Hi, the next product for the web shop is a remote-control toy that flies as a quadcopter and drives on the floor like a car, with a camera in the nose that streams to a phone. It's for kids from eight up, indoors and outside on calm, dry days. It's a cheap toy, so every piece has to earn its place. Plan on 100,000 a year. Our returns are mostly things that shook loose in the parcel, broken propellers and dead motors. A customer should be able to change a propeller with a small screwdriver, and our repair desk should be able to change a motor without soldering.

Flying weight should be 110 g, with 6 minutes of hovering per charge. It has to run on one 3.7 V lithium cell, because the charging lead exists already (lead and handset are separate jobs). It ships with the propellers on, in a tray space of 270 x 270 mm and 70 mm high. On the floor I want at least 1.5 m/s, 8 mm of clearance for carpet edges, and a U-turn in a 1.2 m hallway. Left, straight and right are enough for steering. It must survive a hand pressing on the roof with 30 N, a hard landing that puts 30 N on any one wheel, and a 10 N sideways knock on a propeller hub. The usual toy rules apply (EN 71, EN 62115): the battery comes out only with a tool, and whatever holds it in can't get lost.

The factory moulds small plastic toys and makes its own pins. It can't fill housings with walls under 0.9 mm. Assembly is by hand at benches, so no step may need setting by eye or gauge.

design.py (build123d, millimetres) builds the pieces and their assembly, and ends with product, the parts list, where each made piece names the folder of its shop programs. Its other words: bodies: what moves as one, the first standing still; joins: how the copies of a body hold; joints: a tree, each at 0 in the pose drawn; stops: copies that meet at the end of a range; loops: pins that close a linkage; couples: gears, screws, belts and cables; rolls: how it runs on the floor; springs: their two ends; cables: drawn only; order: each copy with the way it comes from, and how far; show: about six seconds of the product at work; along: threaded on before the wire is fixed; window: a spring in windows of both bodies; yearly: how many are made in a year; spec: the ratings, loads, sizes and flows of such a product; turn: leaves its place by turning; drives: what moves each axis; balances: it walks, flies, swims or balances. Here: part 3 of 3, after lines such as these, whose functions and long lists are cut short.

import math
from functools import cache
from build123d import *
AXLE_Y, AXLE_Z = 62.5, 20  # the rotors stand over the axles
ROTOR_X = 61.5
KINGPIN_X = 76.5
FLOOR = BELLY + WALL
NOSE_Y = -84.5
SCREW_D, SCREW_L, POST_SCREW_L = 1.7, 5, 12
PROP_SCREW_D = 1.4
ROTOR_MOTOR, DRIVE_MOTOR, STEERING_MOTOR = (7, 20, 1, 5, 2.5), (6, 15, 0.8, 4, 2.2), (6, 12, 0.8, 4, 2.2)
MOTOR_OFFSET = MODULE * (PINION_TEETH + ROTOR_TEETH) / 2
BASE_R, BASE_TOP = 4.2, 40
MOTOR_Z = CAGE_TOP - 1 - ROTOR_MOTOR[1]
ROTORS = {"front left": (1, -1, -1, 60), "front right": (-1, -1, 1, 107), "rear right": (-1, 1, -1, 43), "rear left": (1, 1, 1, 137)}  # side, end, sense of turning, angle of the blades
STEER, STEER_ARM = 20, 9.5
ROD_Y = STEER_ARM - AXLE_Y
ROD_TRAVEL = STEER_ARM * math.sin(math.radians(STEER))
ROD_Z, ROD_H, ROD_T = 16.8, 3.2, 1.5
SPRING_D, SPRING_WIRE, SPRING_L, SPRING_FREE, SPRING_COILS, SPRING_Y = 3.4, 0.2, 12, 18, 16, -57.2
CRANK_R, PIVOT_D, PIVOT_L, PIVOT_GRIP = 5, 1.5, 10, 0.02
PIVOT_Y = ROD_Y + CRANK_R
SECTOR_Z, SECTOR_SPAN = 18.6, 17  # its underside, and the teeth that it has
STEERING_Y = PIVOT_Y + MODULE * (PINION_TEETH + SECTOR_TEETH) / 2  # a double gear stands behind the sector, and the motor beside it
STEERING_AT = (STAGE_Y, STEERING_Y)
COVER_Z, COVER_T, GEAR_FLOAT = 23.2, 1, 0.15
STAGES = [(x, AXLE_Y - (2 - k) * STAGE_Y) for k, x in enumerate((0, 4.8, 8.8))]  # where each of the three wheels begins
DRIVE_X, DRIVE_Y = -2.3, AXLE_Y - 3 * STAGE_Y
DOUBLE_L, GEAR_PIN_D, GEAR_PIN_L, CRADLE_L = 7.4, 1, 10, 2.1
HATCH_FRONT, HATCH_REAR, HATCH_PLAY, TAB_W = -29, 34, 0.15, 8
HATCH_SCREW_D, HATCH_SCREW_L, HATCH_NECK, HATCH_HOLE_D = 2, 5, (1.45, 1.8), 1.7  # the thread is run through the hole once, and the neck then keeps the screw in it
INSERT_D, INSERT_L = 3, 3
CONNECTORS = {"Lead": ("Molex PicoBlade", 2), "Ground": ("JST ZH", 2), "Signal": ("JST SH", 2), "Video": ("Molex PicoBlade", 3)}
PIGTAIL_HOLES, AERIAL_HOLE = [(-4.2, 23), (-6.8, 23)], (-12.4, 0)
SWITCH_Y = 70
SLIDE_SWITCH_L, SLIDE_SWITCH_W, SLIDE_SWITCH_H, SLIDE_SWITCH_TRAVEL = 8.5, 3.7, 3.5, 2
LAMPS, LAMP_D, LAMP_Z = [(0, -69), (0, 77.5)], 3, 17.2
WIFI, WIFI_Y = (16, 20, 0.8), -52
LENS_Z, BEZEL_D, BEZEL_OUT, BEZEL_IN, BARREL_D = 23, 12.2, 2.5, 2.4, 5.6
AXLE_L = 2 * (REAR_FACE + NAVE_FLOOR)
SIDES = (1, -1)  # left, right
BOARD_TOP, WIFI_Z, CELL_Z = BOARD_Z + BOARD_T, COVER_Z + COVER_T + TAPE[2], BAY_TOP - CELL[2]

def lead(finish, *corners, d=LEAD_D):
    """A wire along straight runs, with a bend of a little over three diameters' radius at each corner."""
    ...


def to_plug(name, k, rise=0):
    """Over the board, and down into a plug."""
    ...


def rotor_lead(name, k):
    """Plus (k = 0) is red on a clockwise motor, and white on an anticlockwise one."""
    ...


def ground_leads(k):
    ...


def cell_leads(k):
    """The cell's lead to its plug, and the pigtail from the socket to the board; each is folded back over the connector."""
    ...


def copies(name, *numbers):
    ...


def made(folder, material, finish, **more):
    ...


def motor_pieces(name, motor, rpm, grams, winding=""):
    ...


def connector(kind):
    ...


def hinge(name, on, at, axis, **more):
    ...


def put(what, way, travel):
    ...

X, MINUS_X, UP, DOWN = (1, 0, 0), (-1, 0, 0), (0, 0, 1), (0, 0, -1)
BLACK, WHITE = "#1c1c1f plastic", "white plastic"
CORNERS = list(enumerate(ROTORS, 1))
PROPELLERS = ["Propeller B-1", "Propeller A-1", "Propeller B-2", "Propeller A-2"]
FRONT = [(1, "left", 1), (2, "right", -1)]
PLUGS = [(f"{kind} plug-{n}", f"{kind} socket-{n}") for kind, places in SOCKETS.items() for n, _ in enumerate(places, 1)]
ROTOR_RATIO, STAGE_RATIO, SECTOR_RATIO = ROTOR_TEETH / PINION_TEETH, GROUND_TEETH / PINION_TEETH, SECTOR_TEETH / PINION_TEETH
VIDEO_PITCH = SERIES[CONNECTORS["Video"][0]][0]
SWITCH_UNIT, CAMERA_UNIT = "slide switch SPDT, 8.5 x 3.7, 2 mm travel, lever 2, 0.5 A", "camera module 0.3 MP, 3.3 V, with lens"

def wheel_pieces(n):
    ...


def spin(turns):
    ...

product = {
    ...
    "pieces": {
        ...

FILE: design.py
        "Cell pad": made("cell_pad", "foam", "black foam"),
        "End pad": made("end_pad", "foam", "black foam"),
        "Motor pad": made("motor_pad", "foam", "black foam"),
        "Foam tape": made("foam_tape", "foam", "white foam"),
        **motor_pieces("Rotor motor", ROTOR_MOTOR, 48000, (3.31, 0.18)),
        **motor_pieces("Drive motor", DRIVE_MOTOR, 50000, (1.7, 0.08)),
        **motor_pieces("Steering motor", STEERING_MOTOR, 18000, (1.33, 0.07), ", 33 ohm"),
        "Bush": {"bought": "sintered bronze bush 1.5 x 4 x 2, oiled", "material": "sintered bronze", "finish": "bronze", "grams": 0.14},
        "Gear pin": {"bought": f"ISO2338 {GEAR_PIN_D}x{GEAR_PIN_L}"},
        "Pivot pin": {"bought": f"ISO2338 {PIVOT_D}x{PIVOT_L}"},
        "Screw": {"bought": f"TAPPING {SCREW_D}x{SCREW_L}"},
        "Post screw": {"bought": f"TAPPING {SCREW_D}x{POST_SCREW_L}"},
        "Propeller screw": {"bought": f"TAPPING {PROP_SCREW_D}x{SCREW_L}", "finish": "blackened steel"},
        "Hatch screw": {"bought": f"captive screw M{HATCH_SCREW_D}x{HATCH_SCREW_L}, pan head, necked", "material": "steel", "finish": "zinc steel", "grams": 0.22, "threads": [{"male": True, "d": HATCH_SCREW_D, "pitch": 0.4, "from": [0, 0, -HATCH_NECK[1]], "to": [0, 0, -HATCH_SCREW_L]}]},
        "Insert": {"bought": f"INSERT M{HATCH_SCREW_D}x{INSERT_L}"},
        **{name: piece for kind in CONNECTORS for name, piece in connector(kind).items()},
        "Cell": {"bought": "lithium polymer pouch cell 752540, 3.7 V, 550 mAh, 25 C, with protection board (10 A) and thermistor", "material": "foil pouch, lithium polymer", "finish": "silver foil", "grams": 14},
        "Cell socket": {"bought": "cable socket, 2 pins at 2.0 pitch, keyed, 9 A", "material": "PA6", "finish": WHITE, "grams": 0.2},
        "Cell plug": {"bought": "cable plug, 2 pins at 2.0 pitch, keyed, 9 A", "material": "PA6", "finish": WHITE, "grams": 0.2},
        "Switch": {"bought": SWITCH_UNIT, "material": "zinc steel", "finish": "zinc steel", "grams": 0.24},
        "Switch lever": {"bought": SWITCH_UNIT, "material": "pom", "finish": "black plastic", "grams": 0.04},
        "Lamp": {"bought": f"LED {LAMP_D}", "finish": "clear"},
        "Camera": {"bought": CAMERA_UNIT, "material": "PC", "finish": "black plastic", "grams": 0.5},
        "Lens": {"bought": CAMERA_UNIT, "material": "glass", "finish": "clear", "grams": 0.03},
        "Video board": {"bought": "Wi-Fi video transmitter module 3.7 V 0.9 W", "material": "FR4", "finish": "green", "grams": 1},
    },
    "bodies": {
        "frame": ["Lower shell-1"],
        **{name + " rotor": [f"Rotor shaft-{n}", f"Rotor gear-{n}", f"Adapter-{n}", PROPELLERS[n - 1], f"Propeller screw-{n}"] for n, name in CORNERS},
        **{name + " motor": [f"Rotor motor shaft-{n}", f"Rotor pinion-{n}"] for n, name in CORNERS},
        "rear axle": ["Rear axle-1", "Axle gear-1", *wheel_pieces(3), *wheel_pieces(4)],
        "second gear": ["Double gear-2"],
        "first gear": ["Double gear-1"],
        "drive motor": ["Drive motor shaft-1", "Ground pinion-2"],
        **{name + " steering": [f"Knuckle-{n}"] for n, name, _ in FRONT},
        **{name + " front wheel": [f"Wheel pin-{n}", *wheel_pieces(n)] for n, name, _ in FRONT},
        "tie rod": ["Tie rod-1"],
        "sector": ["Sector-1"],
        "steering gear": ["Double gear-3"],
        "steering motor": ["Steering motor shaft-1", "Ground pinion-1"],
        "switch": ["Switch lever-1"],
    },
    # The carriers have no join: each stands on two pegs, and the pod's screw shuts the shells on its deck and arm.
    "joins": [
        *([f"Bush-{2 * n - k}", f"Carrier-{n}", "press"] for n, _ in CORNERS for k in (0, 1)),
        *([f"{a}-{n}", f"{b}-{n}", "press"] for n, _ in CORNERS for a, b in (("Rotor motor", "Carrier"), ("Rotor pinion", "Rotor motor shaft"), ("Rotor gear", "Rotor shaft"), ("Adapter", "Rotor shaft"))),
        *([f"{piece}-{n}", f"Wheel-{n}", "glue"] for n, _ in CORNERS for piece in ("Rim ring", "Tyre")),  # the tyre is stretched onto contact cement
        *([f"{a}-{n}", f"{b}-{n}", "press"] for n, _, _ in FRONT for a, b in (("Kingpin", "Carrier"), ("Wheel", "Wheel pin"))),
        *([piece, "Rear axle-1", "press"] for piece in ("Axle gear-1", "Wheel-3", "Wheel-4")),
        ["Ground pinion-1", "Steering motor shaft-1", "press"],
        ["Ground pinion-2", "Drive motor shaft-1", "press"],
        ["Steering motor-1", "Steering cover-1", "press"],
        *([piece, "Lower shell-1", "press"] for piece in ("Pivot pin-1", "Insert-1")),
        ["Camera-1", "Bezel-1", "press"],
        ["Switch-1", "Lower shell-1", "press"],
        *([lamp, "Lower shell-1", "glue"] for lamp in copies("Lamp", 1, 2)),
        *([socket, "Flight board-1", "solder"] for _, socket in PLUGS),
        *([*pair, "press"] for pair in (*PLUGS, ("Cell plug-1", "Cell socket-1"))),  # held by their contacts, and pulled by hand
        # The foam pieces are self-adhesive
        ["Cell pad-1", "Hatch-1", "glue"],
        ["End pad-1", "Lower shell-1", "glue"],
        ["Motor pad-1", "Gearbox cover-1", "glue"],
        ["Foam tape-1", "Steering cover-1", "glue"],
        ["Video board-1", "Foam tape-1", "glue"],
    ],

    "joints": [
        *(hinge(name + " rotor", "frame", (side * ROTOR_X, end * AXLE_Y, BASE_TOP), (0, 0, sense)) for name, (side, end, sense, _) in ROTORS.items()),
        *(hinge(name + " motor", "frame", (side * (ROTOR_X - MOTOR_OFFSET), end * AXLE_Y, MOTOR_Z), (0, 0, sense)) for name, (side, end, sense, _) in ROTORS.items()),
        hinge("rear axle", "frame", (0, AXLE_Y, AXLE_Z), X),
        hinge("second gear", "frame", (*STAGES[1], AXLE_Z), X),
        hinge("first gear", "frame", (*STAGES[0], AXLE_Z), X),
        hinge("drive motor", "frame", (DRIVE_X, DRIVE_Y, AXLE_Z), X),
        hinge("left steering", "frame", (KINGPIN_X, -AXLE_Y, AXLE_Z), UP, range=[-STEER, STEER]),
        hinge("right steering", "frame", (-KINGPIN_X, -AXLE_Y, AXLE_Z), UP, range=[-STEER, STEER]),
        *(hinge(name + " front wheel", name + " steering", (side * KINGPIN_X, -AXLE_Y, AXLE_Z), X) for _, name, side in FRONT),
        {"name": "tie rod", "type": "slide", "on": "frame", "moves": "tie rod", "at": [0, ROD_Y, ROD_Z], "axis": X, "range": [-ROD_TRAVEL, ROD_TRAVEL]},
        hinge("sector", "frame", (0, PIVOT_Y, SECTOR_Z), UP),
        hinge("steering gear", "frame", (0, STEERING_Y, SECTOR_Z), UP),
        hinge("steering motor", "frame", (*STEERING_AT, COVER_Z), UP),
        {"name": "switch", "type": "slide", "on": "frame", "moves": "switch", "at": [0, SWITCH_Y, FLOOR], "axis": X, "range": [0, SLIDE_SWITCH_TRAVEL]},
    ],
    "loops": [
        *({"between": ["tie rod", name + " steering"], "type": "slot", "at": [side * KINGPIN_X, ROD_Y, ROD_Z], "axis": UP, "along": [0, 1, 0]} for _, name, side in FRONT),
        {"between": ["tie rod", "sector"], "type": "slot", "at": [0, ROD_Y, ROD_Z], "axis": UP, "along": [0, 1, 0]},
    ],
    "stops": [{"joint": "tie rod", "at": side * ROD_TRAVEL, "between": ["Tie rod-1", "Lower shell-1"]} for side in SIDES],
    "couples": [
        *({"follows": name + " motor", "drive": name + " rotor", "ratio": -ROTOR_RATIO, "between": [f"Rotor pinion-{n}", f"Rotor gear-{n}"]} for n, name in CORNERS),
        {"follows": "second gear", "drive": "rear axle", "ratio": -STAGE_RATIO, "between": ["Double gear-2", "Axle gear-1"]},
        {"follows": "first gear", "drive": "second gear", "ratio": -STAGE_RATIO, "between": ["Double gear-1", "Double gear-2"]},
        {"follows": "drive motor", "drive": "first gear", "ratio": -STAGE_RATIO, "between": ["Ground pinion-2", "Double gear-1"]},
        {"follows": "steering gear", "drive": "sector", "ratio": -SECTOR_RATIO, "between": ["Double gear-3", "Sector-1"]},
        {"follows": "steering motor", "drive": "steering gear", "ratio": -STAGE_RATIO, "between": ["Ground pinion-1", "Double gear-3"]},
    ],
    "springs": [{"copy": "Centring spring-1", "from": ["frame", [-SPRING_L / 2, SPRING_Y, ROD_Z]], "to": ["tie rod", [SPRING_L / 2, SPRING_Y, ROD_Z]], "window": True}],
    # The fast motors give 0.73 mN m an ampere, less the gears' losses. Rated: 1.4 A on a rotor (it hovers on 1.2), and 0.43 A (0.7 W of heat) on the axle, 35 to 1.
    # The steering motor is wound to stand stalled: 33 ohm pass 0.11 A (0.4 W), which gives 0.22 mN m, 34 to 1; its peak is that on a full cell.
    "drives": [
        *({"joint": name + " rotor", "by": [f"Rotor motor-{n}", f"Rotor motor shaft-{n}"], "rated": 0.0038, "peak": 0.0056, "speed": 42000} for n, name in CORNERS),
        {"joint": "rear axle", "by": ["Drive motor-1", "Drive motor shaft-1"], "rated": 0.008, "peak": 0.014, "speed": 6000},
        {"joint": "left steering", "by": ["Steering motor-1", "Steering motor shaft-1"], "rated": 0.0055, "peak": 0.0062, "speed": 200},  # it turns both knuckles, by sector and tie rod
    ],
    "rolls": {"along": [0, -1, 0], "wheels": [["left front wheel", "Tyre-1"], ["right front wheel", "Tyre-2"], ["rear axle", "Tyre-3"], ["rear axle", "Tyre-4"]], "driven_by": "rear axle"},
    "balances": True,
    # Cell rail, 3.7 V, 5 A in a hover, from the cell by its plug (9 A) and the board's pigtail.
    # Rotors: a power MOSFET and a 20 milliohm shunt each. A motor at rest would draw 5.5 A, so the controller reads each shunt through an amplifier (50 times) and holds it to 2 A,
    # which keeps the rail to 8.4 A; a rotor that stays at that limit under half duty is blocked, and all four stop within 0.3 s.
    # Ground motors, which run on the ground only: an H-bridge each. The controller reads the drive's 0.1 ohm shunt and holds it to 0.75 A,
    # allows more than 0.43 A for 2 s only, and stops a stalled axle. The steering motor's winding limits it to 0.13 A.
    # Switched rail, 3.7 V, 0.35 A: two lamps, the regulator, and the video board (three leads), which feeds the camera by a flat cable.
    # The slide switch carries this rail only; the motors' current passes it by.
    # Logic rail, 3.0 V, 40 mA, from the regulator: controller, radio with its aerial, motion sensor, barometer and the shunts' amplifiers.
    # The leads of each motor, each lamp, the switch and the video board end in a keyed plug on top of the board.
    # Rotors, ground motors and video board each have a plug of their own. Lamps and switch share a fourth: with the switch's plug misplaced, nothing powers up.
    # With the switch off, resistors hold the MOSFETs off and the steering's chip sleeps, so no motor has a return. There are no brakes or encoders.
    "cables": [
        *(rotor_lead(name, k) for name in ROTORS for k in (0, 1)),
        *(wire for k in (0, 1) for wire in (*ground_leads(k), *cell_leads(k))),
        *(lead(colour, (-3.75 - VIDEO_PITCH * k, WIFI_Y + WIFI[1] / 2 - 2, WIFI_Z + 3.8), (-3.75 - VIDEO_PITCH * k, WIFI_Y + WIFI[1] / 2 - 2, 34), *to_plug("video", k)) for k, colour in enumerate(("red", "black", "yellow"))),
        *(lead("orange", (x, NOSE_Y + BEZEL_IN + 3.5, LENS_Z + 3), (x, -67, LENS_Z + 3), (x, -64.5, WIFI_Z + 1.4), (x, WIFI_Y - WIFI[1] / 2, WIFI_Z + 1.4), d=0.4) for x in (-1.5, -1, -0.5, 0, 0.5, 1, 1.5)),
        lead("grey", (*AERIAL_HOLE, BOARD_TOP), (*AERIAL_HOLE, 37), (-3, 20, 46)),
    ],
    "order": [
        {"put": ["Lower shell-1"]},
        put(["Insert-1"], DOWN, 10),
        {"put": ["End pad-1"], "path": [[0, 3, 0], [0, 0, -12]]},
        put(["Switch-1", "Switch lever-1"], UP, 25),
        put(copies("Lamp", 1, 2), UP, 25),
        *({"group": f"stage {n}", "steps": [{"put": [f"Double gear-{n}"]}, put([f"Gear pin-{n}"], X, 12)]} for n in (1, 2)),
        {"group": "drive", "steps": [{"put": ["Drive motor-1", "Drive motor shaft-1"]}, put(["Ground pinion-2"], X, 6)]},
        {"group": "axle", "steps": [{"put": ["Rear axle-1"]}, put(["Axle gear-1"], MINUS_X, AXLE_L / 2 + 15), put(["Axle bearing-1"], X, 20), put(["Axle bearing-2"], MINUS_X, 20)]},
        # Each is laid into its cradles, and rolls into mesh with the one before
        *(put([group], UP, 25) for group in ("@axle", "@stage 2", "@stage 1", "@drive")),
        {"group": "gearbox cover", "steps": [{"put": ["Gearbox cover-1"]}, put(["Motor pad-1"], DOWN, 10)]},
        put(["@gearbox cover"], UP, 20),
        put(copies("Screw", 11, 12), UP, 15),
        put(["Pivot pin-1", "Gear pin-3"], UP, 20),
        put(["Tie rod-1"], UP, 25),
        put(["Centring spring-1"], UP, 20),
        put(["Sector-1"], UP, 20),
        put(["Double gear-3"], UP, 20),
        {"group": "steering", "steps": [{"put": ["Steering cover-1"]}, put(["Steering motor-1", "Steering motor shaft-1"], UP, 15), put(["Ground pinion-1"], DOWN, 8)]},
        put(["@steering"], UP, 20),
        put(copies("Screw", 9, 10), UP, 15),
        *({"group": f"wheel {n}", "steps": [{"put": [f"Wheel-{n}"]}, put([f"Tyre-{n}"], (side, 0, 0), 10), put([f"Rim ring-{n}"], (side, 0, 0), 6)]} for n, side in enumerate(SIDES * 2, 1)),
        *(step for n, name, side in FRONT for step in (
            {"group": name + " knuckle", "steps": [{"put": [f"Knuckle-{n}"]}, put([f"Wheel pin-{n}"], (-side, 0, 0), 16), put([f"@wheel {n}"], (side, 0, 0), 12)]},
            put([f"@{name} knuckle"], UP, 25),
        )),
        *(step for n, name in CORNERS for step in (
            {"group": name + " spindle", "steps": [{"put": [f"Rotor shaft-{n}"]}, put([f"Rotor gear-{n}"], DOWN, 8)]},
            {"group": name, "steps": [
                {"put": [f"Carrier-{n}"]},
                put([f"Bush-{2 * n - 1}"], DOWN, 8),
                put([f"Bush-{2 * n}"], UP, 12),
                put([f"Rotor motor-{n}", f"Rotor motor shaft-{n}"], DOWN, 25),
                put([f"Rotor pinion-{n}"], DOWN, 8),
                put([f"@{name} spindle"], DOWN, 28),
                put([f"Adapter-{n}"], UP, 12),
                *(put([f"Kingpin-{n}"], UP, 16) for front, _, _ in FRONT if front == n),
            ]},
            put(["@" + name], UP, 20),
        )),
        {"group": "board", "steps": [{"put": ["Flight board-1"]}, put([socket for _, socket in PLUGS], UP, 8)]},
        put(["@board"], UP, 20),
        put(copies("Screw", 5, 6, 7, 8), UP, 15),
        put(["Foam tape-1"], UP, 20),
        put(["Video board-1"], UP, 20),
        {"group": "camera", "steps": [{"put": ["Bezel-1"]}, put(["Camera-1", "Lens-1"], (0, 1, 0), 8)]},
        put(["@camera"], UP, 20),
        put([plug for plug, _ in PLUGS], UP, 10),
        put(["Upper shell-1"], UP, 40),
        put(copies("Screw", 1, 2, 3, 4), DOWN, 20),
        put(copies("Post screw", 3, 4, 5, 6), DOWN, 16),
        put(copies("Post screw", 1, 2), UP, 16),
        put(["@wheel 3"], X, 12),
        put(["@wheel 4"], MINUS_X, 12),
        put(PROPELLERS, UP, 20),
        put(copies("Propeller screw", 1, 2, 3, 4), UP, 12),
        {"group": "connector", "steps": [{"put": ["Cell socket-1"]}, put(["Cell plug-1"], MINUS_X, 6)]},
        put(["@connector"], DOWN, 15),
        put(["Cell-1"], DOWN, 15),
        {"group": "hatch", "steps": [{"put": ["Hatch-1"]}, put(["Cell pad-1"], UP, 5)]},
        {"put": ["@hatch"], "turn": {"at": [0, HATCH_FRONT, FLOOR], "axis": X, "angle": -12}, "path": [[0, 3, -0.6], [0, 0, -12]]},
        put(["Hatch screw-1"], DOWN, 10),
    ],
    "show": [
        {"move": {"switch": SLIDE_SWITCH_TRAVEL}, "seconds": 0.4},
        {"light": True, "seconds": 0.3},
        {"move": {"rear axle": 360, "left steering": STEER}, "seconds": 1},
        {"move": {"rear axle": 720, "left steering": -STEER}, "seconds": 1.2},
        {"move": {"rear axle": 900, "left steering": 0}, "seconds": 0.7},
        {"move": spin(6), "seconds": 2.6, "steady": True},
    ],
    "spec": {
        "grams": 110, "size": [None, None, 58], "volts": 3.7, "run_hours": 0.1,
        # A hand pressed on the canopy; a hard landing on one wheel; a knock on a propeller's hub
        "loads": [
            {"on": "Upper shell-1", "newtons": 30, "way": DOWN, "at": [0, 25, 53.5]},
            {"on": "Wheel-1", "newtons": 30, "way": UP},
            {"on": "Adapter-1", "newtons": 10, "way": X},
        ],
    },
}
